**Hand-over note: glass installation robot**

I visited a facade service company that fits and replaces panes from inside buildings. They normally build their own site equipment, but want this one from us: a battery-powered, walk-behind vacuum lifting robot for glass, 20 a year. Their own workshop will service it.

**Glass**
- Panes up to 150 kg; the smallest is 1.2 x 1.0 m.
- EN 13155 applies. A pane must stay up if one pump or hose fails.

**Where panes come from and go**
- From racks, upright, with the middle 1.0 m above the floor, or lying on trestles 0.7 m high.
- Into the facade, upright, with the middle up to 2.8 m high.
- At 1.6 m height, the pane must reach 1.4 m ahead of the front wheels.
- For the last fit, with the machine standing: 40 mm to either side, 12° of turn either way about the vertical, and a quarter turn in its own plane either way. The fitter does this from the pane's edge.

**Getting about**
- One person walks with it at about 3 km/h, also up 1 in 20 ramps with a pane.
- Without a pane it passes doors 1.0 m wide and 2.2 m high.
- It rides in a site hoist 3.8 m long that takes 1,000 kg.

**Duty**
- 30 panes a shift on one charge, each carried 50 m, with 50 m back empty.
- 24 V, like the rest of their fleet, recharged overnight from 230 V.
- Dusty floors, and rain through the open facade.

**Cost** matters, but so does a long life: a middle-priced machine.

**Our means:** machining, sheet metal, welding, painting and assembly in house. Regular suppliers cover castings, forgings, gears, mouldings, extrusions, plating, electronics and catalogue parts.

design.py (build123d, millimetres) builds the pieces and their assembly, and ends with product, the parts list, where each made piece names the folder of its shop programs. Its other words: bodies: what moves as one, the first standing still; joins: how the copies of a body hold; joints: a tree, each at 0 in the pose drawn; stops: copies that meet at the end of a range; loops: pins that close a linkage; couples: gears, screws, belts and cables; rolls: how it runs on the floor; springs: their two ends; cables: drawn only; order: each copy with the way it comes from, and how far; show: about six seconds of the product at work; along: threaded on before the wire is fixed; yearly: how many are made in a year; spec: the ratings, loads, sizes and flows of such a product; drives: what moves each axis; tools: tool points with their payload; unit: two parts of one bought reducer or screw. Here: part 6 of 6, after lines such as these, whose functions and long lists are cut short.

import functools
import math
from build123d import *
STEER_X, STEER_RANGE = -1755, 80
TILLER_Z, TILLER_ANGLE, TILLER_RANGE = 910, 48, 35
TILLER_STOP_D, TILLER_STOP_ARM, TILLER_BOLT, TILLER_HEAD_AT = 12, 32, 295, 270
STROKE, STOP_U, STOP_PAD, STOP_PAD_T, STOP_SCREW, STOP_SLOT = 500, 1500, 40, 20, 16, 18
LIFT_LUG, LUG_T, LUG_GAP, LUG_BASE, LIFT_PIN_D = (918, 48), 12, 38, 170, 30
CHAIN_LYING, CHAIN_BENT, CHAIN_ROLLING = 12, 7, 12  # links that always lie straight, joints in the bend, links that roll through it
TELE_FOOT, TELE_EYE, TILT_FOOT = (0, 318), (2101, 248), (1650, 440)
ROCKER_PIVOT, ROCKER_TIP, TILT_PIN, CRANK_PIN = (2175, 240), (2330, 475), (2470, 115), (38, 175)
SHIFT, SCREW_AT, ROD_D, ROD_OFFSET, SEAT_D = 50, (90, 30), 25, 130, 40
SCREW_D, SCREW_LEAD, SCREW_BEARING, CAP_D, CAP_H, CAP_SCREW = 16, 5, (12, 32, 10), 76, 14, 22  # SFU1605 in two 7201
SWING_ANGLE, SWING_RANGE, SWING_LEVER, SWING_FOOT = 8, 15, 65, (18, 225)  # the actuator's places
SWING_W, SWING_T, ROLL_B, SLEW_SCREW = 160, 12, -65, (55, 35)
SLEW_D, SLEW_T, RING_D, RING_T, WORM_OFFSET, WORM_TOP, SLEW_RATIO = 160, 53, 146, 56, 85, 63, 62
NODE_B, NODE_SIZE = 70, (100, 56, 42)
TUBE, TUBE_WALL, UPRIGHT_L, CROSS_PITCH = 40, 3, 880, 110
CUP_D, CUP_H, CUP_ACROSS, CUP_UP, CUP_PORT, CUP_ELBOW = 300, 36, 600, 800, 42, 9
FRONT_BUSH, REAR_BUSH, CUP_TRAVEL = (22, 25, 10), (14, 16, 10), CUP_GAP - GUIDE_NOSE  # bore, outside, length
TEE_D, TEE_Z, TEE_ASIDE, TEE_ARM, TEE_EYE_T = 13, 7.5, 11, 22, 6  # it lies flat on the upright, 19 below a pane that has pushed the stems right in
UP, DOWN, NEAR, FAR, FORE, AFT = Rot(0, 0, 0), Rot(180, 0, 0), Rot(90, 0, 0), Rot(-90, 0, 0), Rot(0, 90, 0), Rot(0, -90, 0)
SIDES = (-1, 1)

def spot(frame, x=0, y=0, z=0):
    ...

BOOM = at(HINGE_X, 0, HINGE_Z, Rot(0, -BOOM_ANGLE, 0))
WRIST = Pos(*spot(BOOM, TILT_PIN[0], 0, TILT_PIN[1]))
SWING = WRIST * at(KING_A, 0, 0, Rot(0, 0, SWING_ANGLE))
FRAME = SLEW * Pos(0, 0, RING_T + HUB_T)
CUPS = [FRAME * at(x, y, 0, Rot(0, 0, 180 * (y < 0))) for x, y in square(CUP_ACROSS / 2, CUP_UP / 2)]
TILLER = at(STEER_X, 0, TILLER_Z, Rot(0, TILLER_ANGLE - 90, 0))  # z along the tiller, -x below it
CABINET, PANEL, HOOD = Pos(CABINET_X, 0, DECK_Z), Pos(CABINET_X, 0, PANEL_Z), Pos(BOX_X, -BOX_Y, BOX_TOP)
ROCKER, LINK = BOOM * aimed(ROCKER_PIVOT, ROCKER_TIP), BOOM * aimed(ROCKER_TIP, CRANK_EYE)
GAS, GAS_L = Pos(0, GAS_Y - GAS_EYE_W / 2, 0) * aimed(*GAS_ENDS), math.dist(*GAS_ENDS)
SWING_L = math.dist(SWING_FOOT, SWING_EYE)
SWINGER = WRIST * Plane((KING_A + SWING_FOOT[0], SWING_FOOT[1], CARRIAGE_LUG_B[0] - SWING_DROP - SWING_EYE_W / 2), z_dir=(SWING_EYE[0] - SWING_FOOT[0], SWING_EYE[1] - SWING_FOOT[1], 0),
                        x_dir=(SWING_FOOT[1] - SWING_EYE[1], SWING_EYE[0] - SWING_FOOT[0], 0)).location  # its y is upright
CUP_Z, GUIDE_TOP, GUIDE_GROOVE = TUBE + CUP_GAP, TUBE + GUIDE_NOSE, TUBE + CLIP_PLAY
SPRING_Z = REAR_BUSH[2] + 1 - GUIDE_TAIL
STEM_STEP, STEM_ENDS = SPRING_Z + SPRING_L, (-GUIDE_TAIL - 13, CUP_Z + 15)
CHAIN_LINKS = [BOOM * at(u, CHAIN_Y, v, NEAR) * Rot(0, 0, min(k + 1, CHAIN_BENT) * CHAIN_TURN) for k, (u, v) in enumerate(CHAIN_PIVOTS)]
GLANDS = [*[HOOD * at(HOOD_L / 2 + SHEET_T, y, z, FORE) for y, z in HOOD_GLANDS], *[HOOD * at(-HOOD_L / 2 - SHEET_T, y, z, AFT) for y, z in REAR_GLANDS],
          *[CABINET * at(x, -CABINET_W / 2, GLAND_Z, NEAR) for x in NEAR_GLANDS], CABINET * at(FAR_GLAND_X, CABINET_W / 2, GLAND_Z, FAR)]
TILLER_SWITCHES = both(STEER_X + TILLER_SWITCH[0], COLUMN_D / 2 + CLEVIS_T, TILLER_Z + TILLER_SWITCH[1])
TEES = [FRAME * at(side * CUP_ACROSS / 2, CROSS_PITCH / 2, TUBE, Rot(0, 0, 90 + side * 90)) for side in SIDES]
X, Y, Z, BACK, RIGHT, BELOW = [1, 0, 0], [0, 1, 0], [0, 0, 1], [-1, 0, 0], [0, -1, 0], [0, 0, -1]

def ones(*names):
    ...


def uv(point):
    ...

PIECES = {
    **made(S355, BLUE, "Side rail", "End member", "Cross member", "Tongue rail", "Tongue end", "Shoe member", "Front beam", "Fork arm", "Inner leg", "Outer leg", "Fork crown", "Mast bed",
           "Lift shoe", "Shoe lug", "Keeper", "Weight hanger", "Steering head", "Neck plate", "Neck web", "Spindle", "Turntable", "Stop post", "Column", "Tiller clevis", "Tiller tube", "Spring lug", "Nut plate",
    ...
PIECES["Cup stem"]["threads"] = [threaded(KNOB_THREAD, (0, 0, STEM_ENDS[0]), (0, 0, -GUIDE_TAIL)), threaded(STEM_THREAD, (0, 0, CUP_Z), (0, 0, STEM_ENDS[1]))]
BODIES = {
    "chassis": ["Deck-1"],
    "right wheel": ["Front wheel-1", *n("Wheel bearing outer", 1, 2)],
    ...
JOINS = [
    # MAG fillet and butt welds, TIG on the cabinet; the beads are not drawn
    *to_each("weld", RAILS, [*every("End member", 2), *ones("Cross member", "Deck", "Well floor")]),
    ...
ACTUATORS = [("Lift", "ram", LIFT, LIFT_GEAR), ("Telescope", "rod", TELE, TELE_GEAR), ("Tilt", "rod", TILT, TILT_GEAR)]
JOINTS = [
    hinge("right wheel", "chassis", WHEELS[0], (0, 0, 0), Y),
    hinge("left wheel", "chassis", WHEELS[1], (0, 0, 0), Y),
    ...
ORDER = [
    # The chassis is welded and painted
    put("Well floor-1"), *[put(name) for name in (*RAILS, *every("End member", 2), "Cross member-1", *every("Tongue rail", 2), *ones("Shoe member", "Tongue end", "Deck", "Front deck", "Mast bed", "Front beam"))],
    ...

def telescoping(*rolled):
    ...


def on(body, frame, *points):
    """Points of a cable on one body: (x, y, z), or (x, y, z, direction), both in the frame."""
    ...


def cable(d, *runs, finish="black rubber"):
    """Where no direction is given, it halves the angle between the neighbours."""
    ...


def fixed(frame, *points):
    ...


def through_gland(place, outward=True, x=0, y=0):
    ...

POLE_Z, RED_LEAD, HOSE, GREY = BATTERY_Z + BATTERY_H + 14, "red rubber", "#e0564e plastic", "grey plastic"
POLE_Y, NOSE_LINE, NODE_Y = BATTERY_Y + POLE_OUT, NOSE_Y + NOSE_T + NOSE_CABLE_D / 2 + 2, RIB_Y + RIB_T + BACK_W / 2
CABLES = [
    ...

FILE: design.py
    # Vacuum hoses: through the slewing ring to a tee, and on to two cups on a diagonal
    *[cable(6, on("tilt", WRIST, (0, NODE_Y + 12 * side, NODE_B + NODE_SIZE[0] / 2, Z), (40, NODE_Y + 12 * side, 228, X), (170, 60 + 45 * side, 215)),
            on("swing", SWING, (18, 98 * side, 90), (18, 100 * side, ROLL_B + 40, BELOW), (18, 52 * side, ROLL_B), (48, 16 * side, ROLL_B, X)),
            on("frame roll", FRAME, (16 * side, 0, -10, Z), (60 * side, 0, 30), (190 * side, 22, TUBE + TEE_Z)), on("frame roll", tee, (TEE_ASIDE + TEE_ARM, 0, TEE_Z, BACK)), finish=HOSE) for side, tee in zip(SIDES, TEES)],
    *[cable(6, on("frame roll", tee, (TEE_ASIDE, -side * TEE_ARM, TEE_Z, (0, -side, 0))), on(f"cup face {3 + side}", CUPS[2 + side], (0, -CUP_PORT - 18, CUP_Z + CUP_ELBOW, Y)), finish=HOSE) for side, tee in zip(SIDES, TEES)],
    *[cable(6, on("frame roll", tee, (TEE_ASIDE, side * TEE_ARM, TEE_Z, (0, side, 0))),
            on("frame roll", FRAME, *[(x * side, -52 + 7 * side, TUBE + TEE_Z + 3.5 * side, (-side, 0, 0)) for x in (230, -230)], (-side * CUP_ACROSS / 2, -130, TUBE + TEE_Z, RIGHT)),
            on(f"cup face {2 - side}", CUPS[1 - side], (0, -CUP_PORT - 18, CUP_Z + CUP_ELBOW, Y)), finish=HOSE) for side, tee in zip(SIDES, TEES)],
    # The drive wheel's two 16 mm2 cores, its brake and encoder; the tiller head's twelve cores; the tiller's two switches
    *[cable(8, fixed(HOOD, (-92 + 5 * side, -55, 50, Z), (-112 + 5 * side, 15, 108), (-128, 80 + 4.3 * side, 92)), through_gland(GLANDS[3], True, 0, 4.3 * side), fixed(UP, (-1600, -125 + 5 * side, 745)),
            on("steering", Pos(STEER_X, 0, 0), (0, -36, 665 + 5 * side), (-80 - 5 * side, -50, 560), (-100 - 5 * side, -74, 380, BELOW), (-114 - 5 * side, -110, 230), (-50, -115 + 5 * side, 165)), finish=lead)
      for side, lead in zip(SIDES, (RED_LEAD, "black rubber"))],
    cable(6, fixed(HOOD, (-125, -55, 50, Z), (-118, -5, 85), (-130, 40, 76)), through_gland(GLANDS[4], True, 0, -5), fixed(UP, (-1600, -165, 715)),
          on("steering", Pos(STEER_X, 0, 0), (0, -34, 640), (-110, -40, 560), (-124, -70, 400, BELOW), (-124, -140, 230), (-45, -155, 160)), finish=GREY),
    cable(9, fixed(HOOD, (125, -42, 75, BACK), (60, -18, 58), (-20, 22, 62, BACK), (-110, 30, 68)), through_gland(GLANDS[4], True, 0, 3.5), fixed(UP, (-1600, -150, 730)),
          on("steering", Pos(STEER_X, 0, 0), (38, 0, 720), (15, 44, 800), (-4, 55, 900, Z)), on("tiller", TILLER, (0, 32, 110), (0, 29, 230, Z), (0, 27, TILLER_HEAD_AT, Z))),
    *[cable(4, on("steering", switch, (0, 0, 22, Z)), on("steering", Pos(STEER_X, 0, TILLER_Z), (48, 74 * side, 12)), on("tiller", TILLER, (42, 25 * side, 70), (23, 12 * side, 160, Z), (22, 12 * side, TILLER_HEAD_AT, Z)))
      for side, switch in zip(SIDES, TILLER_SWITCHES)],
]

product = {
    "name": "Glass installation robot",
    "yearly": 20,
    "pieces": PIECES,
    "bodies": BODIES,
    "joins": JOINS,
    "joints": JOINTS,
    "loops": [
        {"between": ["lift ram", "lift"], "at": spot(BOOM, *uv(LIFT_LUG)), "axis": Y},
        {"between": ["telescope rod", "telescope"], "at": spot(BOOM, *uv(TELE_EYE)), "axis": Y},
        {"between": ["tilt rod", "rocker"], "at": spot(LINK), "axis": Y},
        {"between": ["link", "tilt"], "at": spot(WRIST, *uv(CRANK_PIN)), "axis": Y},
        {"between": ["swing rod", "swing"], "at": spot(SWINGER, z=SWING_L), "axis": Z},
        {"between": ["gas rod", "tiller"], "at": spot(GAS, z=GAS_L), "axis": Y},
        {"between": [f"chain {CHAIN_ROLLING}", "telescope"], "at": spot(CHAIN_LINKS[-1]), "axis": Y},
    ],
    "couples": [
        *[couple for name, output, _, (_, lead, ratio, _) in ACTUATORS for couple in (
            {"follows": f"{name.lower()} spindle", "drive": f"{name.lower()} {output}", "ratio": -360 / lead, "between": ones(f"{name} spindle", f"{name} {output}"), "unit": True},
            {"follows": f"{name.lower()} rotor", "drive": f"{name.lower()} spindle", "ratio": ratio, "between": ones(f"{name} worm", f"{name} spindle"), "unit": True})],
        {"follows": "shift screw", "drive": "side shift", "ratio": -360 / SCREW_LEAD, "between": ["Ball screw-1", "Ball nut-1"], "unit": True},
        {"follows": "shift rotor", "drive": "shift screw", "between": ["Pulley-2", "Pulley-1"], "belt": "Belt-1"},  # belt and pulleys are drawn without their teeth
        {"follows": "roll rotor", "drive": "frame roll", "ratio": SLEW_RATIO, "between": ["Slew worm-1", "Slew ring-1"], "unit": True},
    ],
    "stops": [
        {"joint": "steering", "at": -STEER_RANGE, "between": ["Stop post-1", "Neck plate-2"]},
        {"joint": "steering", "at": STEER_RANGE, "between": ["Stop post-1", "Neck plate-1"]},
        {"joint": "tiller", "at": 0, "between": ["Tiller tube-1", "Tiller stop-1"]},
        {"joint": "tiller", "at": TILLER_RANGE, "between": ["Tiller tube-1", "Tiller stop-2"]},
        *[{"joint": "telescope", "at": end, "between": ["Inner boom-1", "Stop screw-1"]} for end in (0, STROKE)],
        *[{"joint": "side shift", "at": side * SHIFT, "between": [f"Carriage cheek-{k}", f"Rod flange-{k}"]} for k, side in zip((1, 2), SIDES)],
        *[{"joint": f"cup {k}", "at": end, "between": between} for k in range(1, 5)
          for end, between in ((0, [f"Cup knob-{k}", f"Stem guide-{k}"]), (-CUP_TRAVEL, [f"Cup ball-{k}", f"Stem guide-{k}"]))],
    ],
    "springs": [{"copy": f"Cup spring-{k + 1}", "from": ["frame roll", spot(cup, z=SPRING_Z)], "to": [f"cup {k + 1}", spot(cup, z=STEM_STEP)]} for k, cup in enumerate(CUPS)],
    "rolls": {"along": X, "wheels": [["right wheel", "Front wheel-1"], ["left wheel", "Front wheel-2"], ["drive wheel", "Drive wheel-1"]], "driven_by": "drive wheel"},
    "drives": [
        {"joint": "drive wheel", "by": ["Drive unit-1", "Drive wheel-1"], "rated": 100, "peak": 300, "speed": 380, "brake": True},
        {"joint": "lift", "by": ["Boom motor-1", "Boom motor rotor-1"], "rated": 10800, "peak": 16000, "speed": 2.4, "brake": True},  # 3.2 N m x 14 x 2 pi / 10 mm at 55% is 15 kN, on an arm of 0.72 m at least
        {"joint": "telescope", "by": ["Boom motor-2", "Boom motor rotor-2"], "rated": 5000, "peak": 6000, "speed": 50, "brake": True},
        # 15 kN on the linkage's shortest arm, 49.5 mm at -68 degrees; the payload asks 7.7 kN of the actuator and 12 kN of the links at most. The speed is the mean over the range
        {"joint": "tilt", "by": ["Tilt motor-1", "Tilt motor rotor-1"], "rated": 740, "peak": 890, "speed": 4.7, "brake": True},
        {"joint": "side shift", "by": ["Shift motor-1", "Shift motor shaft-1"], "rated": 2500, "peak": 3000, "speed": 10, "brake": True},  # 0.19 N m x 25 x 2 pi / 5 mm at 60% is 3.5 kN; the drive's current is set lower
        {"joint": "swing", "by": ["Swing actuator-1", "Swing rod-1"], "rated": 300, "peak": 360, "speed": 3, "brake": True},  # 5 kN on the 65 mm lever; it has no brake but a self-locking screw
        {"joint": "frame roll", "by": ["Roll motor-1", "Roll motor shaft-1"], "rated": 250, "peak": 500, "speed": 11.6, "brake": True},  # 0.48 N m x 25 x 62, at 35%
    ],
    "tools": [{"on": "Frame hub-1", "at": spot(FRAME, z=CUP_Z + CUP_H), "payload_kg": 150}],
    # Supply: two 12 V 150 Ah batteries in series, 200 A main fuse, emergency disconnect; 50 mm2.
    #   24 V motion rail, through the 200 A contactor and two slow 100 A fuses, each with 16 mm2 behind it:
    #     the 150 A traction controller (drive motor 45 A, 135 A at its peak; its brake and encoder);
    #     the terminal block and six servo drives, each with its own fuse and both leads: lift 52 A (77 at its peak), telescope 20 A, tilt 20 A, side shift 4 A, swing 4 A, roll 8 A.
    #     Lift, tilt, swing and roll together draw 84 A. Each drive's cable carries its motor and the brake, encoder, sensor, limit and reference switches that it has.
    #   24 V control rail, by a 5 A fuse and the key switch: controller board (5 V 1 A on board; logic, bus feed and coils each have a fuse there), safety relay, valve coils,
    #     and on the CAN bus the inclinometers, the load pin, the tiller head and the pendant. The board reads the battery's voltage, and stops the lift before it is flat.
    #   Signal terminals, 24 of 32 ways: control rail 3, its negative 3, pump feeds 2, stop channels 6, auxiliary contact 2, release button 2, contactor coil 2, CAN pair and its feed 4.
    #   CAN, one line at 250 kbit/s with a terminator at each end: tiller head, traction controller, control cable, signal terminals, the board's controls plug, its bus plug, six drives, conduit, wrist node.
    #     Pendant, load pin and boom inclinometer are stubs. The displays of tiller head and pendant show the live axis and any lock-out; while its enabling key is held, only the pendant moves an axis.
    #   24 V pump feeds, each by a 7.5 A fuse of its own, taken before disconnect and key: valve's grip contact, then monitor, and pump switch and pump (2.5 A).
    #     No controller has a part in them, and with the key out and no pane nothing draws current.
    #   Charging: 230 V by the fused inlet, whose earth goes to the charger and to studs in the cabinet and its lid; 24 V 15 A out, by a 20 A fuse of its own.
    #   Stop: the disconnect opens the motion rail itself. Its auxiliary contact, the two channels of the stop buttons on tiller head and pendant, or the controller drop the safety relay, which opens the contactor, and every brake closes.
    #     The two tiller switches see the flag from about 8 to 27 degrees down, and brake the travel when the tiller is let go or pushed right down; the belly switch reverses it.
    #   Overload: from the load pin, the boom's angle and the telescope's stroke the controller knows the load; at 165 kg, half of what tips the machine, only lowering and drawing in are left.
    #   Vacuum: two circuits, each of two cups on a diagonal, wrist node, water trap, grip and release valve, tank, check valve and pump. The pump starts at -0.70 bar and stops at -0.78.
    #     Each circuit's monitor reads at the cups' end of the hose, and warns at -0.65 bar; there, at a friction of 0.5, either circuit holds 4.5 kN, 3.1 times the payload (EN 13155).
    #     Its valve's potential-free contact arms it, so it is dark and silent without a pane. Its 9 V battery is drawn on only if the feed fails in a lift; it is tested at each grip, and a lamp shows it low.
    #     The valves stay as they are without power. Their release coils are fed only through the shrouded button, so a release takes that button and the vacuum key together.
    "cables": CABLES,
    "order": ORDER,
    "show": [
        {"move": {"lift": -36, "tilt": 36, "swing": -SWING_ANGLE}, "seconds": 1.3},  # down to the rack
        *telescoping(1, 2),  # the cups touch the pane
        *telescoping(1, 0),
        {"move": {"lift": -6, "tilt": 6, "frame roll": 90, "drive wheel": 140}, "seconds": 1.8},  # raise it, turn it and drive to the wall
        {"move": {"swing": 2, "side shift": -40}, "seconds": 0.6},  # line it up
        {"move": {"swing": -SWING_ANGLE, "side shift": 30}, "seconds": 0.6},
        *telescoping(1, 2, 3, 4, 5),  # set it in
    ],
    "spec": {
        "grams": 810000,
        "volts": 24,
        # The vacuum runs on from each cup's elbow through hoses and bought valves, whose passages aren't drawn
        "flows": [{"of": "air", "bar": 0.85, "in": spot(cup, 0, -CUP_PORT, CUP_Z + 22), "out": spot(cup, 0, -CUP_PORT - 16, CUP_Z + CUP_ELBOW), "bore": 4} for cup in CUPS],
    },
}
